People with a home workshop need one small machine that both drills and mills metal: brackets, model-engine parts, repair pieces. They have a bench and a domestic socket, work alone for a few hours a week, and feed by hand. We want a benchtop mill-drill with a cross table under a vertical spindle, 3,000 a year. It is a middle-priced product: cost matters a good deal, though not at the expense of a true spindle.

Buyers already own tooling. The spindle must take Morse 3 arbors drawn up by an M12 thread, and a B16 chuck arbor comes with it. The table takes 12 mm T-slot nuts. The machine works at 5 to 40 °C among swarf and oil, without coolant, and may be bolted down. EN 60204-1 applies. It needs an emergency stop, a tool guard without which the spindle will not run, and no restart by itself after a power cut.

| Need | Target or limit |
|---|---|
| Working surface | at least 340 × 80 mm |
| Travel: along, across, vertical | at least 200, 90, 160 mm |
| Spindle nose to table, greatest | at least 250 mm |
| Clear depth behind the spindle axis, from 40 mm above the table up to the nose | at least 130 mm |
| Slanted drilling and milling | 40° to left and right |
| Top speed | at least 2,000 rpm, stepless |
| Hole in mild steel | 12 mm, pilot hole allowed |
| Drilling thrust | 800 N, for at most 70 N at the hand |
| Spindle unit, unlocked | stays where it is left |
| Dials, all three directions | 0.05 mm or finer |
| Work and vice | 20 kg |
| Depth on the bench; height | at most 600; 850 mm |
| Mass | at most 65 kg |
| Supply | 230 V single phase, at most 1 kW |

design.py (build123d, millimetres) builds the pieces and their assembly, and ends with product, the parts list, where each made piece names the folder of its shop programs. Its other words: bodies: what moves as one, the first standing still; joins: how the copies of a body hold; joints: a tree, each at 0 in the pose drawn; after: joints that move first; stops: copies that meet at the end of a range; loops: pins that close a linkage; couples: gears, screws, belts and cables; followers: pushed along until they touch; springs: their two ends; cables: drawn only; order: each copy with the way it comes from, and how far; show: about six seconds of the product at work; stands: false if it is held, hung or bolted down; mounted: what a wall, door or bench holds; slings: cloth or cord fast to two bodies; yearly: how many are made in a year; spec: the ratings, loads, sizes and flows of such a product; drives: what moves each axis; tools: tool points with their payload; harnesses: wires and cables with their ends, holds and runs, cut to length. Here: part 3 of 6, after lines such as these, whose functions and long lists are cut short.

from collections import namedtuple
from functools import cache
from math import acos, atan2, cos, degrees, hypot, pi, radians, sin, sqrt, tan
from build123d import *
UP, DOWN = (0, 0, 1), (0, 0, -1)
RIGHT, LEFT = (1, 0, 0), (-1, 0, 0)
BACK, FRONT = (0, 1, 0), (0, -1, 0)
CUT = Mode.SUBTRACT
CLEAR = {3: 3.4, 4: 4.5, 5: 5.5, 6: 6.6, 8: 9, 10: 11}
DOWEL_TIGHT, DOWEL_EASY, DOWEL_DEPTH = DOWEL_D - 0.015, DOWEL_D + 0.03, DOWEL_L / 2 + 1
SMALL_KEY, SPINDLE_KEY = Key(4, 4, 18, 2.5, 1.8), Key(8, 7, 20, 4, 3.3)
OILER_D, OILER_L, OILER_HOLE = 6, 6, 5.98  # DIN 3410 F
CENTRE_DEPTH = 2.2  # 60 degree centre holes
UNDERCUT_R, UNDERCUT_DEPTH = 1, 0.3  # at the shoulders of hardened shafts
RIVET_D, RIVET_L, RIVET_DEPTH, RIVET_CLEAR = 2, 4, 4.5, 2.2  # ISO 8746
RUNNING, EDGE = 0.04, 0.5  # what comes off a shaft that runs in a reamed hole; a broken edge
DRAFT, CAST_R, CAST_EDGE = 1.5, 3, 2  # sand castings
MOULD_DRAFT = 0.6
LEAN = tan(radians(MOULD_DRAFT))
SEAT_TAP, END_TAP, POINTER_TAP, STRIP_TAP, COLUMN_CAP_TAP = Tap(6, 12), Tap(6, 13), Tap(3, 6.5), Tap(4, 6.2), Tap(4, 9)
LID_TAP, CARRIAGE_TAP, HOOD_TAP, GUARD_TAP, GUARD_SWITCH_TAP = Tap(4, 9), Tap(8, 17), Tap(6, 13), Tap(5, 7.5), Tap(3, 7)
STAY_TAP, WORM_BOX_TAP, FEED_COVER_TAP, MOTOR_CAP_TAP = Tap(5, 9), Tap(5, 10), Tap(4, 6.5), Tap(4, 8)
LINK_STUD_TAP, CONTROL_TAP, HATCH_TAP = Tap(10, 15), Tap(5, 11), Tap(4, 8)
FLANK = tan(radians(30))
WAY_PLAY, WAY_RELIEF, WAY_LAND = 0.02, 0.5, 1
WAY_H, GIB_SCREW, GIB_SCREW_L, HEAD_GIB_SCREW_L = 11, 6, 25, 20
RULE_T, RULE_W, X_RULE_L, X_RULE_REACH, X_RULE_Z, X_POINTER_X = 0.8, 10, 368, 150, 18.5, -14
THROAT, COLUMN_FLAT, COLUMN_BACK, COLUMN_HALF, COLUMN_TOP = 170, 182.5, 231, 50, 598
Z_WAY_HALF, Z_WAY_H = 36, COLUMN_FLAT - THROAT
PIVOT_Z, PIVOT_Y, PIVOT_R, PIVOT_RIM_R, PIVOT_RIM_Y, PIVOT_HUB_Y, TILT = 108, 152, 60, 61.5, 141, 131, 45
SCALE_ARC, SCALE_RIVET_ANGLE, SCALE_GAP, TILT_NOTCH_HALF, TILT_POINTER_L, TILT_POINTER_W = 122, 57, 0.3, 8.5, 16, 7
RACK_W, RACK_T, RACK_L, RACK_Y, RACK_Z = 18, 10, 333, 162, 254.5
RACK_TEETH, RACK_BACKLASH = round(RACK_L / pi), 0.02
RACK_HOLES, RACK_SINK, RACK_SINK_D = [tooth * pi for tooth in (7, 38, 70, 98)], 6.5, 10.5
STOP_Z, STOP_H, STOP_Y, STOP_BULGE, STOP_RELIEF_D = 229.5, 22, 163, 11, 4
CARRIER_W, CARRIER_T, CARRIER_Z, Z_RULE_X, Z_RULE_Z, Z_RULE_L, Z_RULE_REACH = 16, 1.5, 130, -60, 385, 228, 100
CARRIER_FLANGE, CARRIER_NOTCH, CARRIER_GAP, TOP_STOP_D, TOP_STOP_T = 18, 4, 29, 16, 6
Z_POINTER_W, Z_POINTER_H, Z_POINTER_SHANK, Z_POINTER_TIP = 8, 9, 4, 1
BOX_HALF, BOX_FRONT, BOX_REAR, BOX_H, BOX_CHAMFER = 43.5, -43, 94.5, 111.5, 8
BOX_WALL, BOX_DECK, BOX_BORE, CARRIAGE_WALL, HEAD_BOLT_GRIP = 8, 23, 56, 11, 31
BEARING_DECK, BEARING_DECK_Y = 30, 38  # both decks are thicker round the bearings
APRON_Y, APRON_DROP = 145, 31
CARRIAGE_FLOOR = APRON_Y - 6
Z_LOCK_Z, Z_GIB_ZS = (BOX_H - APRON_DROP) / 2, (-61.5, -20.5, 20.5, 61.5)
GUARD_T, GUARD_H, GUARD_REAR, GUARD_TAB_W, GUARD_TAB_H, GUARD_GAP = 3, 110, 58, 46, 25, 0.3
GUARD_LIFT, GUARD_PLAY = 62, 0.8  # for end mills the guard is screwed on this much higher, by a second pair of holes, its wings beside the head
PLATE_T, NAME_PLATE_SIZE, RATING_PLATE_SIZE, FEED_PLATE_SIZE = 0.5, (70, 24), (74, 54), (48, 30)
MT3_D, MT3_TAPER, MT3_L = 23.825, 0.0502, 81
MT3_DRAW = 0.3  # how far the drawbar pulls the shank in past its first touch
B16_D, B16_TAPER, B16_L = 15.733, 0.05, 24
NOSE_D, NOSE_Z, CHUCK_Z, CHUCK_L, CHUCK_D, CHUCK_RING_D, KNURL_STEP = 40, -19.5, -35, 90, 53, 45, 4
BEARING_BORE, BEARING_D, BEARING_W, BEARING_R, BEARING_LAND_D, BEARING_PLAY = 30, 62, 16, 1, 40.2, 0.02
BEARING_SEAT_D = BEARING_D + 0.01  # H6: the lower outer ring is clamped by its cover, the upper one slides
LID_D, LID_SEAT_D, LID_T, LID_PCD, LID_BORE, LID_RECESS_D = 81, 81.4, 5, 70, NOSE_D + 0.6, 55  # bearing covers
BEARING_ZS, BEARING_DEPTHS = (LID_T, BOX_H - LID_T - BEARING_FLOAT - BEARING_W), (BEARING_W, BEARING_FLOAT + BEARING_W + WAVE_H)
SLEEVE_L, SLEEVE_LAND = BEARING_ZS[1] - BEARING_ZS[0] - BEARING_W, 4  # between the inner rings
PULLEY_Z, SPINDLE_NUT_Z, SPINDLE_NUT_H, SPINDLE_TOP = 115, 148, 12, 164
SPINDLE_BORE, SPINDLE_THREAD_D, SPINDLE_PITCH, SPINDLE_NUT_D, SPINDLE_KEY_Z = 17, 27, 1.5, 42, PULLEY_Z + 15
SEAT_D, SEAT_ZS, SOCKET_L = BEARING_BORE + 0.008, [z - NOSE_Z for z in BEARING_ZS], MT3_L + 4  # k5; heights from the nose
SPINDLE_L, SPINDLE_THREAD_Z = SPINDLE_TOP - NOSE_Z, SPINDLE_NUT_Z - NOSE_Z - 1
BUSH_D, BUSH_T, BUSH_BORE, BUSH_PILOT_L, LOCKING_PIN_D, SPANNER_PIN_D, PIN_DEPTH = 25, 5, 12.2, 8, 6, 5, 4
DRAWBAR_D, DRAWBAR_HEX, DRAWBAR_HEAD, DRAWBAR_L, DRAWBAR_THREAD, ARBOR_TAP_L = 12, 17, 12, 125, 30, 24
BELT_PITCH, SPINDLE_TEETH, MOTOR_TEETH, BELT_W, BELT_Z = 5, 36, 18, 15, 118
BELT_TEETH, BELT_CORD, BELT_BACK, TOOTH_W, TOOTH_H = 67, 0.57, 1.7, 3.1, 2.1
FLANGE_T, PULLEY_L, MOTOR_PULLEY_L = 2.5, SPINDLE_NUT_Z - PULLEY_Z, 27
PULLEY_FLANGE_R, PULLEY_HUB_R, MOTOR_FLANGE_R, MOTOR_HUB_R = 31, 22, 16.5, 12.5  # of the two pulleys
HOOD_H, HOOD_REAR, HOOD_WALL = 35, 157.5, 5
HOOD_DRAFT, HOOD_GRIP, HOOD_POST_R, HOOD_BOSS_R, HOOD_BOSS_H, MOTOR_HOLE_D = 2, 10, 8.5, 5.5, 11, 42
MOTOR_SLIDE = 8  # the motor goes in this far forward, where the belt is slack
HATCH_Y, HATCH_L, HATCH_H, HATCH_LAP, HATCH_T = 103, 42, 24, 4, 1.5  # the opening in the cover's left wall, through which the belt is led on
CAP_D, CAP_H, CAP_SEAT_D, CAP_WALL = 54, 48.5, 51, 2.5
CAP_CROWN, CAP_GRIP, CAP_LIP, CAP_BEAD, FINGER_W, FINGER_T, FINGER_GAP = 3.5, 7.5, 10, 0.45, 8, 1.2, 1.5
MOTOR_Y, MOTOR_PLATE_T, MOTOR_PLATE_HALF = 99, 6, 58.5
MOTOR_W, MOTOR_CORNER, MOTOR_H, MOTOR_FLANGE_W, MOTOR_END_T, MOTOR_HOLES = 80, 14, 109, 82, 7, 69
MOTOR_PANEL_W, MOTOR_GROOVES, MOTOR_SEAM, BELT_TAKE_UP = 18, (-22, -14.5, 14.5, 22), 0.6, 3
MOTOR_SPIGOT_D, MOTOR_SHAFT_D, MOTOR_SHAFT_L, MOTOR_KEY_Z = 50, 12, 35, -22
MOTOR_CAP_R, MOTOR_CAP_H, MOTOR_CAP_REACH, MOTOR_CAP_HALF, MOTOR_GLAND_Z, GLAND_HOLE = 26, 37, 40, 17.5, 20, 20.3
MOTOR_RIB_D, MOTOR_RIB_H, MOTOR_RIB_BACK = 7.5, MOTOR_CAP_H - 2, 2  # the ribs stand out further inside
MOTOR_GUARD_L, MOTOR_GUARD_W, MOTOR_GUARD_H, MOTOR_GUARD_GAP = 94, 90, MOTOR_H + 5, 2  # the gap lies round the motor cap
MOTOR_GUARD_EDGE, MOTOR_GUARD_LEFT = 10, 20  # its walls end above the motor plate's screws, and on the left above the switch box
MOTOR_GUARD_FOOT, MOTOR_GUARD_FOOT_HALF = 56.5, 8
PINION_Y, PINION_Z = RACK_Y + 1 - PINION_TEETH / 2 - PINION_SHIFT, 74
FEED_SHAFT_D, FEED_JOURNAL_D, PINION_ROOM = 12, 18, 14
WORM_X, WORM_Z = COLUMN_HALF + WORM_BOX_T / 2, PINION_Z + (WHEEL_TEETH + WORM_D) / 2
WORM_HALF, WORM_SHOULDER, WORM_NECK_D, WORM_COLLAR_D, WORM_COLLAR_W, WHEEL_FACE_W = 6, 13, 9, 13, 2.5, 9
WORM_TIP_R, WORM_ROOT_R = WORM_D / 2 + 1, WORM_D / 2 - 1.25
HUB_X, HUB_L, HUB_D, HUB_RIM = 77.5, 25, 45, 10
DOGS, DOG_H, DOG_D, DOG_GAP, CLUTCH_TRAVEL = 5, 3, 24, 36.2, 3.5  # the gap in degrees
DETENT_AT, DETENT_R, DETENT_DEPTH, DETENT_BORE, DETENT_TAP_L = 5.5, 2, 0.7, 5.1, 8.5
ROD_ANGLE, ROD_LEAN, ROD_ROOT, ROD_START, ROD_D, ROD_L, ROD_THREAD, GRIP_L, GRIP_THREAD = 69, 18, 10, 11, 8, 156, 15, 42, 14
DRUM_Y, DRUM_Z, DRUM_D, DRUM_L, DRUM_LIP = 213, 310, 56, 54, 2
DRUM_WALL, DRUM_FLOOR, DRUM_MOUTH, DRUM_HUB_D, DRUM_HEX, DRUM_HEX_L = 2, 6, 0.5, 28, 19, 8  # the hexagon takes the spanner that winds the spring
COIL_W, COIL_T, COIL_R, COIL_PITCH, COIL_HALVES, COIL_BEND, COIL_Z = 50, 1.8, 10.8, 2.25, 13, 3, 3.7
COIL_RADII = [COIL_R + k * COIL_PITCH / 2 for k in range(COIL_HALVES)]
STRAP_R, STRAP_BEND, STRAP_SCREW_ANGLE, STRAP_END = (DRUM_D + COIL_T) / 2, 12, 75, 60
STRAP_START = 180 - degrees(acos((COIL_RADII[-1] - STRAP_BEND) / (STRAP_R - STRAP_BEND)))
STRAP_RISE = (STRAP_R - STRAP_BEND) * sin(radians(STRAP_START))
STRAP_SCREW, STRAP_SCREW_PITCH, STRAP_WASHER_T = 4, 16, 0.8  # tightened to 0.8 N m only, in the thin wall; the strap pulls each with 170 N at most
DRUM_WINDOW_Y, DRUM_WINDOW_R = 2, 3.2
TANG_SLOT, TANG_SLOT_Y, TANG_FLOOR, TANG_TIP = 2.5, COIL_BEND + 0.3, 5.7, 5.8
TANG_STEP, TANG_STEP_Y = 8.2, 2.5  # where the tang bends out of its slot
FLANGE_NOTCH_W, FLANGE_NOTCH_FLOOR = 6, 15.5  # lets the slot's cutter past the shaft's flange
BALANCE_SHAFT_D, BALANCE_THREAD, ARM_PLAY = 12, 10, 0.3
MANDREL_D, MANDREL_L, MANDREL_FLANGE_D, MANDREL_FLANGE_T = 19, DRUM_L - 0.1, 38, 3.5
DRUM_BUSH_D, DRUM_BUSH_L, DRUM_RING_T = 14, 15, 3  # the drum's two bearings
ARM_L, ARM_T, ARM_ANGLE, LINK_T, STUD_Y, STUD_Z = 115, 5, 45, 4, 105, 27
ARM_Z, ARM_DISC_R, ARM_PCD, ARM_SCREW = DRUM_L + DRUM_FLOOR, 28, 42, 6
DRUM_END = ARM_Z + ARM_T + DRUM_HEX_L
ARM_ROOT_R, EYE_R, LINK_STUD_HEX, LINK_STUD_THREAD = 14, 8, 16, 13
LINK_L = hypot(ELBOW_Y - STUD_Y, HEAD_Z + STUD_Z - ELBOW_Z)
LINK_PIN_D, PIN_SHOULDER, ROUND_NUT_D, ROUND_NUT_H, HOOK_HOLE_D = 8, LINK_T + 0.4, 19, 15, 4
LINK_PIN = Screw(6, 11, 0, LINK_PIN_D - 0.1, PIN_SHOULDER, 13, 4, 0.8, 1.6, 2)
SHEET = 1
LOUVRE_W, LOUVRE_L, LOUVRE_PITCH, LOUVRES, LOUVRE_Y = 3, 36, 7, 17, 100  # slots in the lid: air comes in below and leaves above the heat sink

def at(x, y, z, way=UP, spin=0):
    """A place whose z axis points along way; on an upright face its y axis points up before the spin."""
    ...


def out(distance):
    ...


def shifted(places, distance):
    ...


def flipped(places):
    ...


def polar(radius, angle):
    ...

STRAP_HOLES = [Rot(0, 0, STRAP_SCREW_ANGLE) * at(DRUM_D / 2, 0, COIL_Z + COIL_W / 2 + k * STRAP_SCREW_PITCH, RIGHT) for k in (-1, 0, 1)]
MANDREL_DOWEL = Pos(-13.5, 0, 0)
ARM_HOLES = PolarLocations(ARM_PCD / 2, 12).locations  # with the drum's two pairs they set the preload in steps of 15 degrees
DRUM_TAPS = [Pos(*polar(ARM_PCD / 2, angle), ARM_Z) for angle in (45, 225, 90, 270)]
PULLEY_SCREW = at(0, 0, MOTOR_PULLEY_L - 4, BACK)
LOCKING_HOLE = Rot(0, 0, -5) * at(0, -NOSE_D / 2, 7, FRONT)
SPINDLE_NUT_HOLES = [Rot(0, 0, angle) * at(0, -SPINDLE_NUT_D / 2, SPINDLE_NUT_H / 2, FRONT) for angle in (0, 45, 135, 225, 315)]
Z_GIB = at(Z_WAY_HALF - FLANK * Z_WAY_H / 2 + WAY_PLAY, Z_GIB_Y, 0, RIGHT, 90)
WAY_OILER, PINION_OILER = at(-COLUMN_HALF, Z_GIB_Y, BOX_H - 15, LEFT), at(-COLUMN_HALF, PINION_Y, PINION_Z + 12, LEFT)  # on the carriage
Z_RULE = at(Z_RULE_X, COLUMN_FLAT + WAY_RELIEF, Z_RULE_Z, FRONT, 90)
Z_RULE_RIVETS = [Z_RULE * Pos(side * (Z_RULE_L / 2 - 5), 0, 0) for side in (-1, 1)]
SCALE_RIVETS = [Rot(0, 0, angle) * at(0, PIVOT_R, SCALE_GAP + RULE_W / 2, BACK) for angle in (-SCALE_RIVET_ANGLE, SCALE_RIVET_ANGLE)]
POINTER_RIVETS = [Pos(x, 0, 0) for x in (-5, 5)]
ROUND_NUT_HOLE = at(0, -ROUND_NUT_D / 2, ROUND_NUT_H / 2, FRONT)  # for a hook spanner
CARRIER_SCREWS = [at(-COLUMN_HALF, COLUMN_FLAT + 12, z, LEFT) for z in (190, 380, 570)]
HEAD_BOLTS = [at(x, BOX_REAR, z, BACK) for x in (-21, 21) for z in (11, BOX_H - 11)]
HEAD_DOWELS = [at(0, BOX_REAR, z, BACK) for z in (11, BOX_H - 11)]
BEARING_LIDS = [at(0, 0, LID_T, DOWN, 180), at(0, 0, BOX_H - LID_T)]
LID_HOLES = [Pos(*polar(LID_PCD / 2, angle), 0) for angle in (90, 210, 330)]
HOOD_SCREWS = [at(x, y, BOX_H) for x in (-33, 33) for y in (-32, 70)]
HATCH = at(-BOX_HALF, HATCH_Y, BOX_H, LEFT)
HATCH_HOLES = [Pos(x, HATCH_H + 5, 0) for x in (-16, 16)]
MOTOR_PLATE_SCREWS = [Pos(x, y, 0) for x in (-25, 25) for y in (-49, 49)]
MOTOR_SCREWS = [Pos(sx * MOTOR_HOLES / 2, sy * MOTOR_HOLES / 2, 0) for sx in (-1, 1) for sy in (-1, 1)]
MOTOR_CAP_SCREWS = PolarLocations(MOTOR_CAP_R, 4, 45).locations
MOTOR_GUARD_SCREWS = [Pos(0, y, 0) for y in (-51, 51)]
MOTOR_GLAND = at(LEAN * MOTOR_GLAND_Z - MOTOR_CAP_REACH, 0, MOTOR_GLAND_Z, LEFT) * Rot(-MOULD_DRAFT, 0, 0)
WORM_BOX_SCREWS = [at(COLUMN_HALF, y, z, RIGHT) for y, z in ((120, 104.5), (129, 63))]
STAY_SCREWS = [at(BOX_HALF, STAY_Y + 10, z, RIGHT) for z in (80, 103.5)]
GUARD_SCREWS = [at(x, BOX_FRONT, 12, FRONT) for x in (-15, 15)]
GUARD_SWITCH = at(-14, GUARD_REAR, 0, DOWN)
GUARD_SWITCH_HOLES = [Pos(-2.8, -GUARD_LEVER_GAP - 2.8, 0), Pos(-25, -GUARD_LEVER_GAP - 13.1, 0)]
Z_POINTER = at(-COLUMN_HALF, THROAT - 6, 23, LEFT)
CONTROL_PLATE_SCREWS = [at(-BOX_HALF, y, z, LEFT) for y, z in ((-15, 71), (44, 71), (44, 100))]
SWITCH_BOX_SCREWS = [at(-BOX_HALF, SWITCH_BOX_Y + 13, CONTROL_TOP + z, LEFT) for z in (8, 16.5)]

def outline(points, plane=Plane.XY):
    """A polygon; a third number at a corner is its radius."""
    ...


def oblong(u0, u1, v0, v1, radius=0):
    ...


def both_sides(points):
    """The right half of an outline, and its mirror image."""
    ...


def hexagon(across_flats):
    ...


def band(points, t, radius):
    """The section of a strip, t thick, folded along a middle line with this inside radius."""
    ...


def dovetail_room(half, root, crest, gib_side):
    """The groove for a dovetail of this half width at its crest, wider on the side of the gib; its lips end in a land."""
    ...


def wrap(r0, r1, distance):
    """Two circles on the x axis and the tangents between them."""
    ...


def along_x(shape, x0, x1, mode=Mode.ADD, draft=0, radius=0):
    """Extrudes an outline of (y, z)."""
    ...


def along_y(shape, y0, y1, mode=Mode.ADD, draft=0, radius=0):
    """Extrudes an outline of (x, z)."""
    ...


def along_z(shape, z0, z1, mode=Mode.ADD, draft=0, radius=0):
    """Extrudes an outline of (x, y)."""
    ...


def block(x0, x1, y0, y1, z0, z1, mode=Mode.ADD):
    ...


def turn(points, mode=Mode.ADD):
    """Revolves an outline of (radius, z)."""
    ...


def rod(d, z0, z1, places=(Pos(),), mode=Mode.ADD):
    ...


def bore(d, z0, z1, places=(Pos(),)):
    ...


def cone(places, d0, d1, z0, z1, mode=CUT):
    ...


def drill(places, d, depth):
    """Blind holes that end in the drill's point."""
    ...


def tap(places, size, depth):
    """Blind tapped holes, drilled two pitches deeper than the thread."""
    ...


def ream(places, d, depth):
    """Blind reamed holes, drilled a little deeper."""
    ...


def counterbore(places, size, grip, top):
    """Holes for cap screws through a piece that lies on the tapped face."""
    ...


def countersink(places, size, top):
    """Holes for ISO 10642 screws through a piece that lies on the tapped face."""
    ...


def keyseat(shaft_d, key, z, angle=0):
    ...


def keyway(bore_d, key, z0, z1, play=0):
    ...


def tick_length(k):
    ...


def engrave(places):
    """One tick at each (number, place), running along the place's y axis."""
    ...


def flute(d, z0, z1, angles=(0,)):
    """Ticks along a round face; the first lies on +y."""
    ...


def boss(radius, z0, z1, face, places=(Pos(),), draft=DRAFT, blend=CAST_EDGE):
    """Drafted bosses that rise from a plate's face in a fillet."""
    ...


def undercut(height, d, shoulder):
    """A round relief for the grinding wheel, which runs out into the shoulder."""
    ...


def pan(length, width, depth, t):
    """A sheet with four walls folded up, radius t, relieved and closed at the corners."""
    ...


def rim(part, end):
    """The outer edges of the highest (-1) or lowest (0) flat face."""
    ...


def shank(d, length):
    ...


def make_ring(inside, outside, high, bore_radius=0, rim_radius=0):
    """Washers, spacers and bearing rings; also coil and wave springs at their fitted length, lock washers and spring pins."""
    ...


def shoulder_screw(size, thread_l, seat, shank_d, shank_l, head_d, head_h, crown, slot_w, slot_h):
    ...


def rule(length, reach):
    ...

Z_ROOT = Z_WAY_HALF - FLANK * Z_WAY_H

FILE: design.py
def make_rack():
    """Module 1; the tooth tips lie on y = 0, and the first gap half a pitch from the end."""
    slope, gap = tan(radians(20)), pi / 4 + RACK_BACKLASH / 2
    teeth = [(y, (k + 0.5) * pi + side * (gap + (1 - y) * slope)) for k in range(RACK_TEETH) for side, y in ((-1, 0), (-1, 2.25), (1, 2.25), (1, 0))]
    holes = [at(0, RACK_T, z, FRONT) for z in RACK_HOLES]
    with BuildPart() as rack:
        along_x([(RACK_T, 0), (0, 0), *teeth, (0, RACK_L), (RACK_T, RACK_L)], -RACK_W / 2, RACK_W / 2)
        along_z(both_sides([(RACK_W / 2 - EDGE, 0), (RACK_W / 2, EDGE), (RACK_W / 2, RACK_T)]), 0, RACK_L, Mode.INTERSECT)
        bore(CLEAR[6], 0, RACK_T, holes)
        bore(RACK_SINK_D, RACK_T - RACK_SINK, RACK_T, holes)
    return rack.part


def make_tilt_scale():
    with BuildPart() as scale_strip:
        revolve(Rot(0, 0, 90 - SCALE_ARC / 2) * outline(oblong(PIVOT_R, PIVOT_R + RULE_T, SCALE_GAP, SCALE_GAP + RULE_W), Plane.XZ), Axis.Z, SCALE_ARC)
        bore(RIVET_CLEAR, -1, 2, SCALE_RIVETS)
        engrave([(k, Rot(0, 0, k) * at(0, PIVOT_R + RULE_T, SCALE_GAP, BACK)) for k in range(-TILT, TILT + 1)])
    return scale_strip.part


def make_tilt_pointer():
    with BuildPart() as pointer:
        block(-TILT_POINTER_L / 2, TILT_POINTER_L / 2, -TILT_POINTER_W / 2, TILT_POINTER_W / 2, 0, RULE_T)
        bore(RIVET_CLEAR, 0, RULE_T, POINTER_RIVETS)
        engrave([(0, Pos(0, TILT_POINTER_W / 2 - tick_length(0), RULE_T))])
    return pointer.part


Z_ROOM = dovetail_room(Z_WAY_HALF, COLUMN_FLAT, THROAT, 1)
STOP_RELIEFS = [Pos(x - (1 if x > 0 else -1), y + 0.3, STOP_H) for x, y in Z_ROOM[2:4]]
RACK_ROOM_HALF, RACK_ROOM_Y = RACK_W / 2 + 2.5, RACK_Y - 0.5


def stop_plan():
    with BuildSketch() as plan:
        with BuildLine():
            ThreePointArc((-COLUMN_HALF, STOP_Y), (0, STOP_Y - STOP_BULGE), (COLUMN_HALF, STOP_Y))
            Polyline((COLUMN_HALF, STOP_Y), (COLUMN_HALF, COLUMN_FLAT), (-COLUMN_HALF, COLUMN_FLAT), (-COLUMN_HALF, STOP_Y))
        make_face()
    return plan.sketch


def make_depth_stop():
    with BuildPart() as stop:
        along_z(stop_plan(), 0, STOP_H)
        along_z(Z_ROOM, 0, STOP_H, CUT)
        block(-RACK_ROOM_HALF, RACK_ROOM_HALF, RACK_ROOM_Y, THROAT, 0, STOP_H, CUT)
        bore(STOP_RELIEF_D, -STOP_H, 0, STOP_RELIEFS)
        bore(GIB_SCREW, 0, HEAD_GIB_SCREW_L, [out(STOP_H / 2) * Z_GIB])
    return stop.part


def make_top_stop():
    """Its screw lies flush, behind the rack's teeth: the motor plate passes it however far the belt is taken up."""
    with BuildPart() as stop:
        rod(TOP_STOP_D, 0, TOP_STOP_T)
        countersink([Pos()], 6, TOP_STOP_T)
    return stop.part


def make_rule_carrier():
    """An angle on the column's left side; its flange is cut away round the spring drum."""
    x, y = -COLUMN_HALF - CARRIER_T / 2, COLUMN_FLAT + WAY_RELIEF + CARRIER_T / 2
    with BuildPart() as carrier:
        along_z(band([(-COLUMN_HALF - CARRIER_W, y), (x, y), (x, COLUMN_FLAT + CARRIER_FLANGE)], CARRIER_T, CARRIER_T), CARRIER_Z, COLUMN_TOP)
        block(-COLUMN_HALF - CARRIER_NOTCH, -COLUMN_HALF, COLUMN_FLAT, COLUMN_BACK, DRUM_Z - CARRIER_GAP, DRUM_Z + CARRIER_GAP, CUT)
        bore(CLEAR[4], 0, CARRIER_T, CARRIER_SCREWS)
        bore(RIVET_D, -CARRIER_T, 0, Z_RULE_RIVETS)
    return carrier.part


def make_head_rule():
    return rule(Z_RULE_L, Z_RULE_REACH)


def make_head_pointer():
    reach, half = Z_RULE.position.Y - RULE_T - 0.9 - Z_POINTER.position.Y, Z_POINTER_W / 2
    with BuildPart() as pointer:
        along_y(band([(5, RULE_T / 2), (-reach, RULE_T / 2), (-reach, Z_POINTER_H)], RULE_T, RULE_T), -half, half)
        for side in (-1, 1):
            along_x([(side * half, Z_POINTER_SHANK), (side * half, Z_POINTER_H), (side * Z_POINTER_TIP / 2, Z_POINTER_H)], -reach - 1, -reach + 1, CUT)
        bore(CLEAR[3], 0, RULE_T)
    return pointer.part


# ---------------------------------------------------------------- counterbalance

def tang_slot(x0, x1, z0, z1, y=TANG_SLOT_Y):
    with BuildSketch() as slot, Locations((y, (z0 + z1) / 2)):
        SlotCenterToCenter(z1 - z0, TANG_SLOT, rotation=90)
    along_x(slot.sketch, x0, x1, CUT)


def make_balance_shaft():
    """Clamped through the column and dowelled to it; the spring hooks into its slot, and the drum turns on its flange and on its end."""
    right, end, journal = -2 * COLUMN_HALF, DRUM_END + ARM_PLAY, (BALANCE_SHAFT_D - RUNNING) / 2
    stub, flange, mandrel = BALANCE_THREAD / 2, MANDREL_FLANGE_D / 2 - RUNNING, MANDREL_D / 2
    with BuildPart() as shaft:
        turn([(0, right - 14), (stub - 1, right - 14), (stub, right - 13), (stub, right + 3), (journal, right + 3), (journal, 0), (flange, 0), (flange, MANDREL_FLANGE_T),
              (mandrel, MANDREL_FLANGE_T), (mandrel, MANDREL_L), (journal, MANDREL_L), (journal, end), (stub, end), (stub, end + 10), (stub - 1, end + 11), (0, end + 11)])
        tang_slot(TANG_FLOOR, flange, COIL_Z, MANDREL_L)
        tang_slot(TANG_STEP, flange, COIL_Z, MANDREL_L, TANG_STEP_Y)
        block(FLANGE_NOTCH_FLOOR, flange, 0, FLANGE_NOTCH_W, 0, MANDREL_FLANGE_T, CUT)
        bore(DOWEL_EASY, 0, MANDREL_FLANGE_T, [MANDREL_DOWEL])
    return shaft.part


def make_round_nut():
    with BuildPart() as nut:
        rod(ROUND_NUT_D, 0, ROUND_NUT_H)
        chamfer(rim(nut, -1), 1)
        bore(BALANCE_THREAD, 0, ROUND_NUT_H)
        bore(HOOK_HOLE_D, -ROUND_NUT_D / 2, 1, [ROUND_NUT_HOLE])
    return nut.part


def make_balance_spring():
    """A flat spiral of half turns that tightens as the head goes down.

    Both ends are held against turning, so that the turns stay centred and bend alike: the first turn beds on the shaft
    beyond its tang, and the strap lies over the edge of the drum's window ahead of its screws.
    """
    inner, outer = COIL_RADII[0], -COIL_RADII[-1]
    with BuildPart() as spring:
        with BuildSketch(Plane.XY.offset(COIL_Z)):
            with BuildLine():
                for side in (-COIL_T / 2, COIL_T / 2):
                    Line((TANG_TIP, COIL_BEND + side), (inner - COIL_BEND, COIL_BEND + side))
                    CenterArc((inner - COIL_BEND, 0), COIL_BEND + side, 0, 90)
                    for k, radius in enumerate(COIL_RADII):
                        CenterArc((k % 2 * COIL_PITCH / 2, 0), radius + side, 180 * (k + 1), 180)
                    Line((outer - side, 0), (outer - side, STRAP_RISE))
                    CenterArc((outer + STRAP_BEND, STRAP_RISE), STRAP_BEND + side, STRAP_START, 180 - STRAP_START)
                    CenterArc((0, 0), STRAP_R + side, STRAP_END, STRAP_START - STRAP_END)
                Line((TANG_TIP, COIL_BEND - COIL_T / 2), (TANG_TIP, COIL_BEND + COIL_T / 2))
                Line(polar(STRAP_R - COIL_T / 2, STRAP_END), polar(STRAP_R + COIL_T / 2, STRAP_END))
            make_face()
        extrude(amount=COIL_W, dir=UP)
        bore(CLEAR[STRAP_SCREW], -1, COIL_T, STRAP_HOLES)
    return spring.part


DRUM_WINDOW = oblong(DRUM_WINDOW_Y, DRUM_D / 2, -DRUM_WINDOW_R, DRUM_L + DRUM_WINDOW_R, DRUM_WINDOW_R)
DRUM_SILL = DRUM_D / 2 * cos(radians(STRAP_START))


def make_spring_drum():
    """Its floor stands out as a lip. With the head locked at the top it is wound, or let down, by the hexagon; two screws then fix it to the arm."""
    radius, lip, hub, shoulder = DRUM_D / 2, DRUM_D / 2 + DRUM_LIP, DRUM_HUB_D / 2 - 0.15, ARM_Z + ARM_T
    with BuildPart() as drum:
        turn([(radius - DRUM_WALL, DRUM_MOUTH), (radius, DRUM_MOUTH), (radius, DRUM_L), (lip, DRUM_L), (lip, ARM_Z), (hub, ARM_Z), (hub, shoulder), (0, shoulder),
              (0, DRUM_L), (radius - DRUM_WALL, DRUM_L)])
        along_z(hexagon(DRUM_HEX), shoulder, DRUM_END)
        bore(DRUM_BUSH_D, DRUM_L, DRUM_END)
        bore(ARM_SCREW, -DRUM_FLOOR, 0, DRUM_TAPS)
        along_x(DRUM_WINDOW, -lip, DRUM_SILL, CUT)
        bore(STRAP_SCREW, -DRUM_WALL - 1, 0, STRAP_HOLES)
    return drum.part


def make_drum_ring():
    """Carries the drum's open end on the shaft's flange, in the spring's grease."""
    return make_ring(MANDREL_FLANGE_D, DRUM_D - 2 * DRUM_WALL - 0.1, DRUM_RING_T)


def make_balance_arm():
    with BuildPart() as arm:
        with BuildSketch() as plan:
            add(wrap(ARM_ROOT_R, EYE_R, ARM_L))
            Circle(ARM_DISC_R)
            fillet(plan.vertices().filter_by_position(Axis.X, 0, ARM_L / 2), EYE_R)
        extrude(amount=ARM_T)
        bore(DRUM_HUB_D, 0, ARM_T)
        bore(CLEAR[ARM_SCREW], 0, ARM_T, ARM_HOLES)
        bore(LINK_PIN.size, 0, ARM_T, [Pos(ARM_L, 0, 0)])
    return arm.part


def make_balance_link():
    with BuildPart() as link:
        extrude(wrap(EYE_R, EYE_R, LINK_L), LINK_T)
        bore(LINK_PIN_D, 0, LINK_T, [Pos(x, 0, 0) for x in (0, LINK_L)])
    return link.part


@cache
def make_link_pin():
    return shoulder_screw(*LINK_PIN)


def make_link_stud():
    length = ARM_Z - PIN_SHOULDER
    with BuildPart() as stud:
        turn([(0, 0), (3.9, 0), (3.9, -2.5), (5, -2.5), *shank(10, LINK_STUD_THREAD)])
        along_z(hexagon(LINK_STUD_HEX), 0, length)
        tap([out(length)], 6, LINK_STUD_THREAD)
    return stud.part


# ---------------------------------------------------------------- head castings

def head_outline(rear, inset=0):
    """The plan of spindle box and belt cover, with the two front corners cut off."""
    x, y, corner = BOX_HALF - inset, BOX_FRONT + inset, BOX_CHAMFER - inset * (2 - sqrt(2))
    return both_sides([(-x, rear), (-x, y + corner), (corner - x, y)])


def box_room(rear, mode):
    """The cored room round the spindle, open to the rear."""
    floor = [(BOX_FRONT + BOX_WALL, BEARING_DECK, 7), (BEARING_DECK_Y, BEARING_DECK, 7), (BEARING_DECK_Y + 10, BOX_DECK, 7), (rear, BOX_DECK, 7)]
    for side in (-1, 1):
        along_x([*floor, *((y, BOX_H - z, radius) for y, z, radius in reversed(floor))], 0, side * (BOX_HALF - BOX_WALL), mode, DRAFT, 5)

def make_spindle_box():
    with BuildPart() as box:
        along_z(head_outline(BOX_REAR), 0, BOX_H)
        box_room(BOX_REAR + 10, CUT)
        bore(BOX_BORE, 0, BOX_H)
        for lid, depth in zip(BEARING_LIDS, BEARING_DEPTHS):
            bore(BEARING_SEAT_D, -depth, 0, [lid])
        cone(BEARING_LIDS, BEARING_SEAT_D, BEARING_SEAT_D + 2 * EDGE, -EDGE, 0)
        bore(LID_SEAT_D, 0, LID_T, BEARING_LIDS)
        tap([lid * hole for lid in BEARING_LIDS for hole in LID_HOLES], *LID_TAP)
        tap(HEAD_BOLTS, *CARRIAGE_TAP)
        ream(HEAD_DOWELS, DOWEL_TIGHT, DOWEL_DEPTH)
        tap(HOOD_SCREWS, *HOOD_TAP)
        tap(STAY_SCREWS, *STAY_TAP)
        tap(GUARD_SCREWS, *GUARD_TAP)
        tap(CONTROL_PLATE_SCREWS, *CONTROL_TAP)
        tap([GUARD_SWITCH * hole for hole in GUARD_SWITCH_HOLES], *GUARD_SWITCH_TAP)
    return box.part


APRON = [(BOX_REAR, 0), (APRON_Y, -1.5, CAST_R), (APRON_Y, -APRON_DROP)]
CARRIAGE_SIDE = [*APRON, (COLUMN_FLAT, -APRON_DROP), (COLUMN_FLAT, BOX_H), (BOX_REAR, BOX_H)]
CARRIAGE_ROOM = oblong(CARRIAGE_WALL - COLUMN_HALF, COLUMN_HALF - CARRIAGE_WALL, BOX_DECK, BOX_H - BOX_DECK, 7)
PINION_WINDOW = oblong(-PINION_ROOM, PINION_ROOM, PINION_Z - 17, PINION_Z + 17, 7.5)
CARRIAGE_POCKETS = [(oblong(-22, 22, 24, 51, 6), APRON_Y + 1), (oblong(-22, 22, -23, -2, 6), APRON_Y + 8)]
LINK_STUD_HOLE = at(-COLUMN_HALF, STUD_Y, STUD_Z, LEFT)


def make_carriage():
    axle = [at(0, PINION_Y, PINION_Z, RIGHT)]
    with BuildPart() as carriage:
        along_x(CARRIAGE_SIDE, -COLUMN_HALF, COLUMN_HALF)
        chamfer(carriage.edges().filter_by(Axis.Z).group_by(Axis.Y)[0], 1)
        chamfer([edge for side in carriage.faces().filter_by(Plane.YZ) for edge in side.edges().sort_by(Axis.Y)[1:]], EDGE)
        along_z(Z_ROOM, -APRON_DROP, BOX_H, CUT)
        block(-RACK_ROOM_HALF, RACK_ROOM_HALF, RACK_ROOM_Y, THROAT, -APRON_DROP, BOX_H, CUT)
        # hollow from the joint face; a wall keeps the pinion's grease in its own pocket
        along_y(CARRIAGE_ROOM, BOX_REAR, CARRIAGE_FLOOR, CUT, DRAFT, 5)
        along_y(PINION_WINDOW, APRON_Y, THROAT, CUT)
        for pocket, floor in CARRIAGE_POCKETS:
            along_y(pocket, COLUMN_FLAT, floor, CUT, DRAFT, CAST_R)
        counterbore(HEAD_BOLTS, CARRIAGE_TAP.size, HEAD_BOLT_GRIP, THROAT - BOX_REAR)
        ream(flipped(HEAD_DOWELS), DOWEL_EASY, DOWEL_DEPTH)
        bore(FEED_SHAFT_D, -COLUMN_HALF, 0, axle)
        bore(FEED_JOURNAL_D, 0, COLUMN_HALF, axle)
        bore(GIB_SCREW, 0, HEAD_GIB_SCREW_L, [out(Z_LOCK_Z + z) * Z_GIB for z in (0, *Z_GIB_ZS)])
        tap(WORM_BOX_SCREWS[:1], *WORM_BOX_TAP)
        bore(5, -CARRIAGE_WALL - 2, 0, WORM_BOX_SCREWS[1:])
        tap([LINK_STUD_HOLE], *LINK_STUD_TAP)
        tap([Z_POINTER], *POINTER_TAP)
        # one oiler feeds the dovetail, the other drips on the pinion
        bore(OILER_HOLE, Z_ROOT - COLUMN_HALF, 0, [WAY_OILER])
        bore(OILER_HOLE, -COLUMN_HALF, 0, [PINION_OILER])
    return carriage.part


def blank_plate(width, high):
    with BuildPart() as plate:
        along_z(oblong(-width / 2, width / 2, -high / 2, high / 2, 1), 0, PLATE_T)
    return plate.part


def make_name_plate():
    return blank_plate(*NAME_PLATE_SIZE)


def make_rating_plate():
    return blank_plate(*RATING_PLATE_SIZE)


def make_feed_plate():
    return blank_plate(*FEED_PLATE_SIZE)


GUARD_TAB = both_sides([(GUARD_TAB_W / 2 + 5, -2), (GUARD_TAB_W / 2 + 5, -GUARD_GAP), (GUARD_TAB_W / 2, -GUARD_GAP, 3), (GUARD_TAB_W / 2, GUARD_TAB_H, 1)])
GUARD_PLAN = both_sides([(x - GUARD_PLAY, y) for x, y in head_outline(GUARD_REAR, -GUARD_T / 2)[:3]])


def guard_holes():
    with BuildSketch() as holes, Locations(*((hole.position.X, hole.position.Z - lift) for hole in GUARD_SCREWS for lift in (0, GUARD_LIFT))):
        Circle(CLEAR[GUARD_TAP.size] / 2)
    return holes.sketch


def make_chuck_guard():
    with BuildPart() as guard:
        along_z(band(GUARD_PLAN, GUARD_T, GUARD_T), -GUARD_H, -GUARD_GAP)
        along_y(GUARD_TAB, BOX_FRONT - GUARD_T, BOX_FRONT)
        along_y(guard_holes(), BOX_FRONT - GUARD_T, BOX_FRONT, CUT)
    return guard.part


# ---------------------------------------------------------------- spindle and its drive

def morse(depth):
    """The radius of the Morse 3 taper at this depth from its gauge line."""
    return (MT3_D - MT3_TAPER * depth) / 2


SOCKET = [(morse(depth), depth) for depth in (SOCKET_L, 0)]
WAIST_ZS = SEAT_ZS[0] + BEARING_W + SLEEVE_LAND, SEAT_ZS[1] - SLEEVE_LAND
WAIST = [(SEAT_D / 2, WAIST_ZS[0]), (14.5, WAIST_ZS[0] + 2), (14.5, WAIST_ZS[1] - 2), (SEAT_D / 2, WAIST_ZS[1])]
SEAT_UNDERCUT = SEAT_ZS[0] + UNDERCUT_R, BEARING_BORE - 2 * UNDERCUT_DEPTH


def make_spindle():
    """The nose face is the gauge line of the Morse 3 socket."""
    seat, neck, thread, nose = SEAT_D / 2, BEARING_BORE / 2 - 0.01, SPINDLE_THREAD_D / 2, NOSE_D / 2
    shoulder, upper = SEAT_ZS[0], SEAT_ZS[1] + BEARING_W
    with BuildPart() as spindle:
        turn([*SOCKET, (nose - 1, 0), (nose, 1), (nose, shoulder), (seat, shoulder), *WAIST, (seat, upper), (neck, upper + 0.5), (neck, SPINDLE_THREAD_Z),
              (thread, SPINDLE_THREAD_Z), (thread, SPINDLE_L - 1), (thread - 1, SPINDLE_L), (SPINDLE_BORE / 2, SPINDLE_L), (SPINDLE_BORE / 2, SOCKET_L + 0.5)])
        undercut(*SEAT_UNDERCUT, shoulder)
        # relief for the threading tool
        turn(oblong(thread - 1.1, nose, SPINDLE_THREAD_Z - 3, SPINDLE_THREAD_Z), CUT)
        keyseat(BEARING_BORE, SPINDLE_KEY, SPINDLE_KEY_Z - NOSE_Z)
        # a pin spanner in this hole holds the spindle for a change of tool
        drill([LOCKING_HOLE], LOCKING_PIN_D, PIN_DEPTH)
    return spindle.part


@cache
def make_bearing_cover():
    with BuildPart() as cover:
        turn(oblong(LID_BORE / 2, LID_D / 2, 0, LID_T))
        bore(LID_RECESS_D, 0, 1)
        countersink(LID_HOLES, LID_TAP.size, LID_T)
    return cover.part


def make_spindle_sleeve():
    """The spindle nut clamps pulley, spacer, both inner rings and this sleeve against the nose, so that none of its force goes through the balls."""
    return make_ring(BEARING_BORE + 0.1, NOSE_D, SLEEVE_L)


def make_spindle_spacer():
    return make_ring(BEARING_BORE + 0.1, NOSE_D, PULLEY_Z - BEARING_ZS[1] - BEARING_W)


def pulley_radius(teeth):
    return BELT_PITCH * teeth / pi / 2 - BELT_CORD


def pulley_teeth(teeth, z0, z1):
    """HTD 5M grooves."""
    with BuildSketch(Plane.XY.offset(z0)) as section:
        Circle(pulley_radius(teeth))
        with PolarLocations(pulley_radius(teeth), teeth):
            SlotOverall(2 * TOOTH_H, TOOTH_W, mode=CUT)
    extrude(section.sketch, z1 - z0)


def spindle_pulley_body():
    face, flange, hub = BELT_W + 2 * FLANGE_T, PULLEY_FLANGE_R, PULLEY_HUB_R
    turn([(0, 0), (flange, 0), (flange, FLANGE_T), (hub + 3, FLANGE_T), (hub + 3, face), (hub, face, 0.8), (hub, PULLEY_L), (0, PULLEY_L)])
    pulley_teeth(SPINDLE_TEETH, FLANGE_T, face)
    bore(BEARING_BORE, 0, PULLEY_L)


def make_spindle_pulley():
    """Its flange lies under the belt; the motor pulley's lies over it."""
    with BuildPart() as pulley:
        spindle_pulley_body()
        keyway(BEARING_BORE, SPINDLE_KEY, 0, PULLEY_L)
    return pulley.part


def motor_pulley_body():
    face, back = BELT_W + 1, BELT_W + 1 + FLANGE_T
    pulley_teeth(MOTOR_TEETH, 0, face)
    turn([(0, face), (MOTOR_FLANGE_R, face), (MOTOR_FLANGE_R, back), (MOTOR_HUB_R, back, 0.8), (MOTOR_HUB_R, MOTOR_PULLEY_L), (0, MOTOR_PULLEY_L)])
    bore(MOTOR_SHAFT_D, 0, MOTOR_PULLEY_L)
    keyway(MOTOR_SHAFT_D, SMALL_KEY, 0, MOTOR_PULLEY_L)


def make_motor_pulley():
    with BuildPart() as pulley:
        motor_pulley_body()
        bore(4, 0, 13, [PULLEY_SCREW])
    return pulley.part


def make_belt():
    """Its teeth stand evenly along the cord, from the front of the spindle's pulley."""
    large, small = pulley_radius(SPINDLE_TEETH), pulley_radius(MOTOR_TEETH)
    cord = wrap(large + BELT_CORD, small + BELT_CORD, MOTOR_Y).wire()
    shares = [(cord.param_at_point((-large - BELT_CORD, 0, 0)) + k / BELT_TEETH) % 1 for k in range(BELT_TEETH)]
    inset = BELT_CORD + TOOTH_H - TOOTH_W / 2
    with BuildPart() as belt:
        extrude(wrap(large + BELT_BACK, small + BELT_BACK, MOTOR_Y), BELT_W)
        extrude(wrap(large, small, MOTOR_Y), BELT_W, mode=CUT)
        rod(TOOTH_W - 0.1, 0, BELT_W, [Pos(cord @ share + Vector(UP).cross(cord % share) * inset) for share in shares])
    return belt.part


def make_spindle_nut():
    """M27x1.5 left-hand, with a brass-tipped set screw, and four holes for a pin spanner as in DIN 1816."""
    with BuildPart() as nut:
        rod(SPINDLE_NUT_D, 0, SPINDLE_NUT_H)
        chamfer(nut.edges().filter_by(GeomType.CIRCLE), 0.8)
        bore(SPINDLE_THREAD_D, 0, SPINDLE_NUT_H)
        bore(6, -SPINDLE_NUT_D / 2, 0, SPINDLE_NUT_HOLES[:1])
        drill(SPINDLE_NUT_HOLES[1:], SPANNER_PIN_D, PIN_DEPTH)
    return nut.part


def make_drawbar():
    """M12; z = 0 is the underside of its head."""
    with BuildPart() as drawbar:
        turn([(0, 0), (DRAWBAR_D / 2, 0), *shank(DRAWBAR_D, DRAWBAR_L)])
        along_z(hexagon(DRAWBAR_HEX), 0, DRAWBAR_HEAD)
    return drawbar.part


def make_drawbar_bush():
    """Centres the drawbar in the spindle's top, and takes its head."""
    pilot, collar = SPINDLE_BORE / 2 - 0.1, BUSH_D / 2
    with BuildPart() as bush:
        turn([(0, -BUSH_PILOT_L), (pilot - 0.8, -BUSH_PILOT_L), (pilot, 0.8 - BUSH_PILOT_L), (pilot, 0), (collar, 0), (collar, BUSH_T), (0, BUSH_T)])
        bore(BUSH_BORE, -BUSH_PILOT_L, BUSH_T)
    return bush.part


B16_END = CHUCK_Z - NOSE_Z - B16_L
MORSE_CONE = [(morse(depth - MT3_DRAW), depth) for depth in (MT3_L - 1, -5)]
B16_CONE = [((B16_D + B16_TAPER * (z - B16_L)) / 2, B16_END + z) for z in (B16_L + 8, 0.5)]
ARBOR_UNDERCUT = B16_CONE[0][1], 2 * (B16_CONE[0][0] - UNDERCUT_DEPTH)


def make_arbor():
    """Morse 3 shank, tapped M12, and B16 chuck seat; z = 0 is the Morse gauge line."""
    (small, _), (large, _), shoulder = *MORSE_CONE, B16_CONE[0][1] + UNDERCUT_R
    with BuildPart() as arbor:
        turn([(0, MT3_L), (small - 1, MT3_L), *MORSE_CONE, (large - 1, shoulder), (B16_CONE[0][0], shoulder),
              *B16_CONE, (B16_CONE[1][0] - 0.5, B16_END), (FLANK * CENTRE_DEPTH, B16_END), (0, B16_END + CENTRE_DEPTH)])
        undercut(*ARBOR_UNDERCUT, shoulder)
        tap([out(MT3_L)], DRAWBAR_D, ARBOR_TAP_L)
    return arbor.part


def make_chuck():
    """Keyless, 1 to 13, with a B16 socket, a knurled holding ring and a knurled sleeve; z = 0 is its back."""
    ring, sleeve = CHUCK_RING_D / 2, CHUCK_D / 2
    with BuildPart() as chuck:
        turn([(B16_D / 2, 0), (ring, 0, 1), (ring, -12, 1), (18.5, -12), (18.5, -21), (23.5, -26), (24.5, -40), (sleeve, -41.5), (sleeve, -66, 10), (25, -73),
              (0, -73), (0, -B16_L - 3), ((B16_D - B16_TAPER * (B16_L + 3)) / 2, -B16_L - 3)])
        for d, z0, z1 in ((CHUCK_RING_D, -10.5, -1.5), (CHUCK_D, -64, -42.5)):
            flute(d, z0, z1, range(0, 360, KNURL_STEP))
        bore(6, -4, 2, [Rot(0, 0, 18) * at(0, -24, -34, FRONT)])
    return chuck.part


def make_chuck_nose():
    """The chuck's bright hood, with its three jaws drawn back."""
    with BuildPart() as nose:
        turn([(6.5, -73), (25, -73), (19.5, -CHUCK_L, 1), (10, -CHUCK_L), (10, -80), (6.5, -80)])
        with Locations(out(-84.5)), PolarLocations(8.5, 3):
            Box(4, 5, 9)
    return nose.part


HOOD_HOLES = shifted(HOOD_SCREWS, -BOX_H)
HOOD_TAPS = [Pos(0, MOTOR_Y, HOOD_H) * hole for hole in MOTOR_PLATE_SCREWS]
HOOD_SIDE_TAPS = [out(-BOX_H) * hole for hole in SWITCH_BOX_SCREWS]
HATCH_TAPS = [out(-BOX_H) * HATCH * hole for hole in HATCH_HOLES]
HATCH_NOTCH = oblong(-BOX_HALF, HOOD_WALL + 1 - BOX_HALF, HATCH_Y - HATCH_L / 2, HATCH_Y + HATCH_L / 2)
MOTOR_OPENING = oblong(-MOTOR_HOLE_D / 2, MOTOR_HOLE_D / 2, MOTOR_Y - MOTOR_SLIDE - MOTOR_HOLE_D / 2, MOTOR_Y + MOTOR_HOLE_D / 2, 18)


def belt_room(sole):
    """The cover's inside, with bosses for its own screws, the motor plate's and the spindle cap."""
    with BuildSketch() as room:
        add(outline(head_outline(HOOD_REAR - HOOD_WALL + 1, HOOD_WALL - 1)))
        with Locations(*HOOD_HOLES):
            Circle(HOOD_POST_R, mode=CUT)
        fillet(room.vertices(), 3.5)
    along_z(room.sketch, sole, HOOD_H - HOOD_WALL, CUT, HOOD_DRAFT, 2)
    boss(HOOD_BOSS_R, 1, HOOD_BOSS_H, HOOD_WALL, flipped(HOOD_TAPS), HOOD_DRAFT)
    boss(CAP_SEAT_D / 2 + 3, 1, CAP_GRIP, HOOD_WALL, flipped([out(HOOD_H)]), HOOD_DRAFT)


def make_belt_cover():
    """Carries the motor and encloses the belt; z = 0 is its sole."""
    with BuildPart() as cover:
        along_z(head_outline(HOOD_REAR), 0, HOOD_H)
        chamfer(rim(cover, -1), EDGE)
        belt_room(0)
        counterbore(HOOD_HOLES, HOOD_TAP.size, HOOD_GRIP, HOOD_H)
        bore(5, -HOOD_BOSS_H, 0, HOOD_TAPS)
        bore(CAP_SEAT_D, 0, HOOD_H)
        along_z(MOTOR_OPENING, HOOD_H - HOOD_WALL, HOOD_H, CUT)
        along_z(HATCH_NOTCH, 0, HATCH_H, CUT)
        tap(HATCH_TAPS, *HATCH_TAP)
        bore(4, -HOOD_WALL - 1, 0, HOOD_SIDE_TAPS)
    return cover.part


def make_belt_hatch():
    with BuildPart() as hatch:
        along_z(oblong(-HATCH_L / 2 - HATCH_LAP, HATCH_L / 2 + HATCH_LAP, EDGE, HOOD_H - 1, 2), 0, HATCH_T)
        bore(CLEAR[HATCH_TAP.size], 0, HATCH_T, HATCH_HOLES)
    return hatch.part


def make_spindle_cap():
    """Comes off by hand for a change of tool: two fingers of its spigot snap in under the belt cover's deck, with a ramp each way."""
    radius, seat, lean, deck = CAP_D / 2 + 0.25, CAP_SEAT_D / 2 - 0.1, LEAN * CAP_H, -CAP_GRIP
    tip, ceiling = (seat - CAP_BEAD, -CAP_LIP), CAP_H - CAP_CROWN
    with BuildPart() as cap:
        turn([(seat - CAP_BEAD, deck + CAP_BEAD), (seat + CAP_BEAD, deck - CAP_BEAD), tip])
        block(-CAP_D, CAP_D, -FINGER_W / 2, FINGER_W / 2, -CAP_LIP, 0, Mode.INTERSECT)
        turn([(0, CAP_H), (radius - lean, CAP_H, 1.5), (radius, 0), (seat, 0), (seat, deck), tip, (seat - FINGER_T, -CAP_LIP), (seat - FINGER_T - 1, ceiling, 1), (0, ceiling)])
        for side in (-1, 1):
            along_x(oblong(side * FINGER_W / 2, side * (FINGER_W / 2 + FINGER_GAP), -2 * CAP_LIP, 0, FINGER_GAP / 3), -CAP_D, CAP_D, CUT)
    return cap.part


def make_motor_plate():
    """Its slots let the motor slide to tension the belt."""
    with BuildPart() as plate:
        with BuildSketch():
            RectangleRounded(2 * BOX_HALF, 2 * MOTOR_PLATE_HALF, 1.5)
            Circle(MOTOR_SPIGOT_D / 2 + 0.1, mode=CUT)
            with Locations(*MOTOR_PLATE_SCREWS):
                SlotCenterToCenter(BELT_TAKE_UP, CLEAR[5], rotation=90, mode=CUT)
        extrude(amount=MOTOR_PLATE_T)
        bore(5, 0, MOTOR_PLATE_T, MOTOR_SCREWS)
        bore(4, 0, MOTOR_PLATE_T, MOTOR_GUARD_SCREWS)
    return plate.part


def make_motor_case():
    """A ribbed aluminium section between two end shields; z = 0 is the flange's seat."""
    half, flange, corner = MOTOR_W / 2, MOTOR_FLANGE_W / 2, (MOTOR_W - MOTOR_CORNER) / sqrt(2)
    octagon = both_sides([(half - MOTOR_CORNER, -half), (half, MOTOR_CORNER - half), (half, half - MOTOR_CORNER), (half - MOTOR_CORNER, half)])
    with BuildPart() as case:
        with BuildSketch(Plane.XY.offset(MOTOR_END_T)):
            Polygon(*octagon, align=None)
            offset(amount=-MOTOR_SEAM, kind=Kind.INTERSECTION)
            with PolarLocations(half - MOTOR_SEAM, 4):
                Rectangle(2, MOTOR_PANEL_W, mode=CUT)
                with Locations(*((0, y) for y in MOTOR_GROOVES)):
                    Rectangle(3, 3.5, mode=CUT)
            with Locations(*MOTOR_SCREWS):
                Circle(5.5, mode=CUT)
        extrude(amount=MOTOR_H - 2 * MOTOR_END_T)
        along_z(oblong(-flange, flange, -flange, flange, 7), 0, MOTOR_END_T)
        along_z(octagon, MOTOR_H - MOTOR_END_T, MOTOR_H)
        # the tie screws' heads stand in notches of the upper shield
        ties = [Rot(0, 0, 45 + 90 * k) * Pos(corner - 3, 4, MOTOR_H) for k in range(4)]
        bore(10, -4.5, 0, ties)
        rod(5.5, -4.5, -1, ties)
        with BuildSketch(*ties):
            add(outline(hexagon(2.5)))
        extrude(amount=-3, mode=CUT)
        rod(MOTOR_SPIGOT_D, -2.5, 0)
        bore(MOTOR_SHAFT_D + 0.1, -2.5, 20)
        bore(CLEAR[5], 0, MOTOR_END_T, MOTOR_SCREWS)
        bore(MOTOR_CAP_TAP.size, MOTOR_H - MOTOR_CAP_TAP.depth, MOTOR_H, MOTOR_CAP_SCREWS)
    return case.part


def make_motor_shaft():
    with BuildPart() as shaft:
        turn([(0, 20), (MOTOR_SHAFT_D / 2, 20), *shank(MOTOR_SHAFT_D, MOTOR_SHAFT_L)])
        keyseat(MOTOR_SHAFT_D, SMALL_KEY, MOTOR_KEY_Z)
    return shaft.part


def motor_cap_form(inset, mode=Mode.ADD):
    """A drum and the square end that takes the conduit."""
    top, half = MOTOR_CAP_H - inset, MOTOR_CAP_HALF - inset
    corner, edge = (0.8, 0.6) if inset else (2.5, 1.5)
    turn([(0, 0), (MOTOR_CAP_R + LEAN * top - inset, 0), (MOTOR_CAP_R - inset, top, edge + 0.1), (0, top)], mode)
    along_z(oblong(inset - MOTOR_CAP_REACH, 0, -half, half, corner + LEAN * top), 0, top, mode, MOULD_DRAFT, edge)


def make_motor_cap():
    """Covers the Hall sensors and the motor's leads; its four screws run in ribs."""
    seat, taper, hole = MOTOR_RIB_H, 2 * LEAN * MOTOR_RIB_H, CLEAR[MOTOR_CAP_TAP.size]
    with BuildPart() as cap:
        motor_cap_form(0)
        cone(MOTOR_CAP_SCREWS, MOTOR_RIB_D + taper, MOTOR_RIB_D, 0, seat, Mode.ADD)
        motor_cap_form(CAP_WALL, CUT)
        cone([hole * Pos(-MOTOR_RIB_BACK, 0) for hole in MOTOR_CAP_SCREWS], MOTOR_RIB_D - taper, MOTOR_RIB_D, 0, seat, Mode.ADD)
        cone(MOTOR_CAP_SCREWS, hole + taper, hole, 0, seat)
        cone(MOTOR_CAP_SCREWS, MOTOR_RIB_D, MOTOR_RIB_D + 0.2, seat, MOTOR_CAP_H)
        bore(GLAND_HOLE, -CAP_WALL - 0.1, 0.1, [MOTOR_GLAND])
    return cap.part


def motor_guard_slots():
    """Two rows of slots for a wall."""
    with BuildSketch() as slots, Locations((0, 51)), GridLocations(LOUVRE_PITCH, 42, 11, 2):
        SlotOverall(LOUVRE_L, LOUVRE_W, rotation=90)
    return slots.sketch


def make_motor_guard():
    """Keeps hands off the hot motor and lets its air through; z = 0 is its top, and it opens toward the motor plate."""
    x, y, high, gap = MOTOR_GUARD_L / 2, MOTOR_GUARD_W / 2, MOTOR_GUARD_H, MOTOR_GUARD_GAP
    wall, edge = y - SHEET / 2, high - MOTOR_GUARD_EDGE
    with BuildPart() as guard:
        pan(MOTOR_GUARD_L, MOTOR_GUARD_W, edge, SHEET)
        for side in (-1, 1):
            foot = [(side * wall, edge - 5), (side * wall, high - SHEET / 2), (side * MOTOR_GUARD_FOOT, high - SHEET / 2)]
            along_x(band(foot, SHEET, SHEET), -MOTOR_GUARD_FOOT_HALF, MOTOR_GUARD_FOOT_HALF)
        bore(CLEAR[4], high - SHEET, high, MOTOR_GUARD_SCREWS)
        # opening for the motor cap and its ribs
        bore(2 * (MOTOR_CAP_R + gap), 0, SHEET)
        bore(MOTOR_RIB_D + 2 * gap, 0, SHEET, MOTOR_CAP_SCREWS)
        block(-MOTOR_CAP_REACH - gap, 0, -MOTOR_CAP_HALF - gap, MOTOR_CAP_HALF + gap, 0, SHEET, CUT)
        with BuildSketch(), Locations((0, -36), (0, 36)), GridLocations(42, 6, 2, 2):
            SlotOverall(LOUVRE_L, LOUVRE_W)
        extrude(amount=SHEET, mode=CUT)
        along_y(motor_guard_slots(), -y, y, CUT)
        along_x(motor_guard_slots(), -x, x, CUT)
        # room for the switch box and its lid
        block(-x, 1 - BOX_HALF, -y, y, high - MOTOR_GUARD_LEFT, edge, CUT)
    return guard.part


# ---------------------------------------------------------------- head feed

CLIP_GROOVES, DETENT_GROOVES = (-COLUMN_HALF - 1.15, HUB_X + HUB_L), (HUB_X + DETENT_AT, HUB_X + DETENT_AT - CLUTCH_TRAVEL)
WHEEL_DOG_Z, WHEEL_DOG_ANGLE = HUB_X - DOG_H - CLUTCH_TRAVEL - WORM_X, ROD_ANGLE - 90 + 180 / DOGS
WORM_GAP = pi / 2 - 2.5 * tan(radians(20))  # at its root
WORM_CREST = WORM_HALF - (WORM_TIP_R - WORM_NECK_D / 2)  # both ends are chamfered to below the root, so that the thread starts blunt
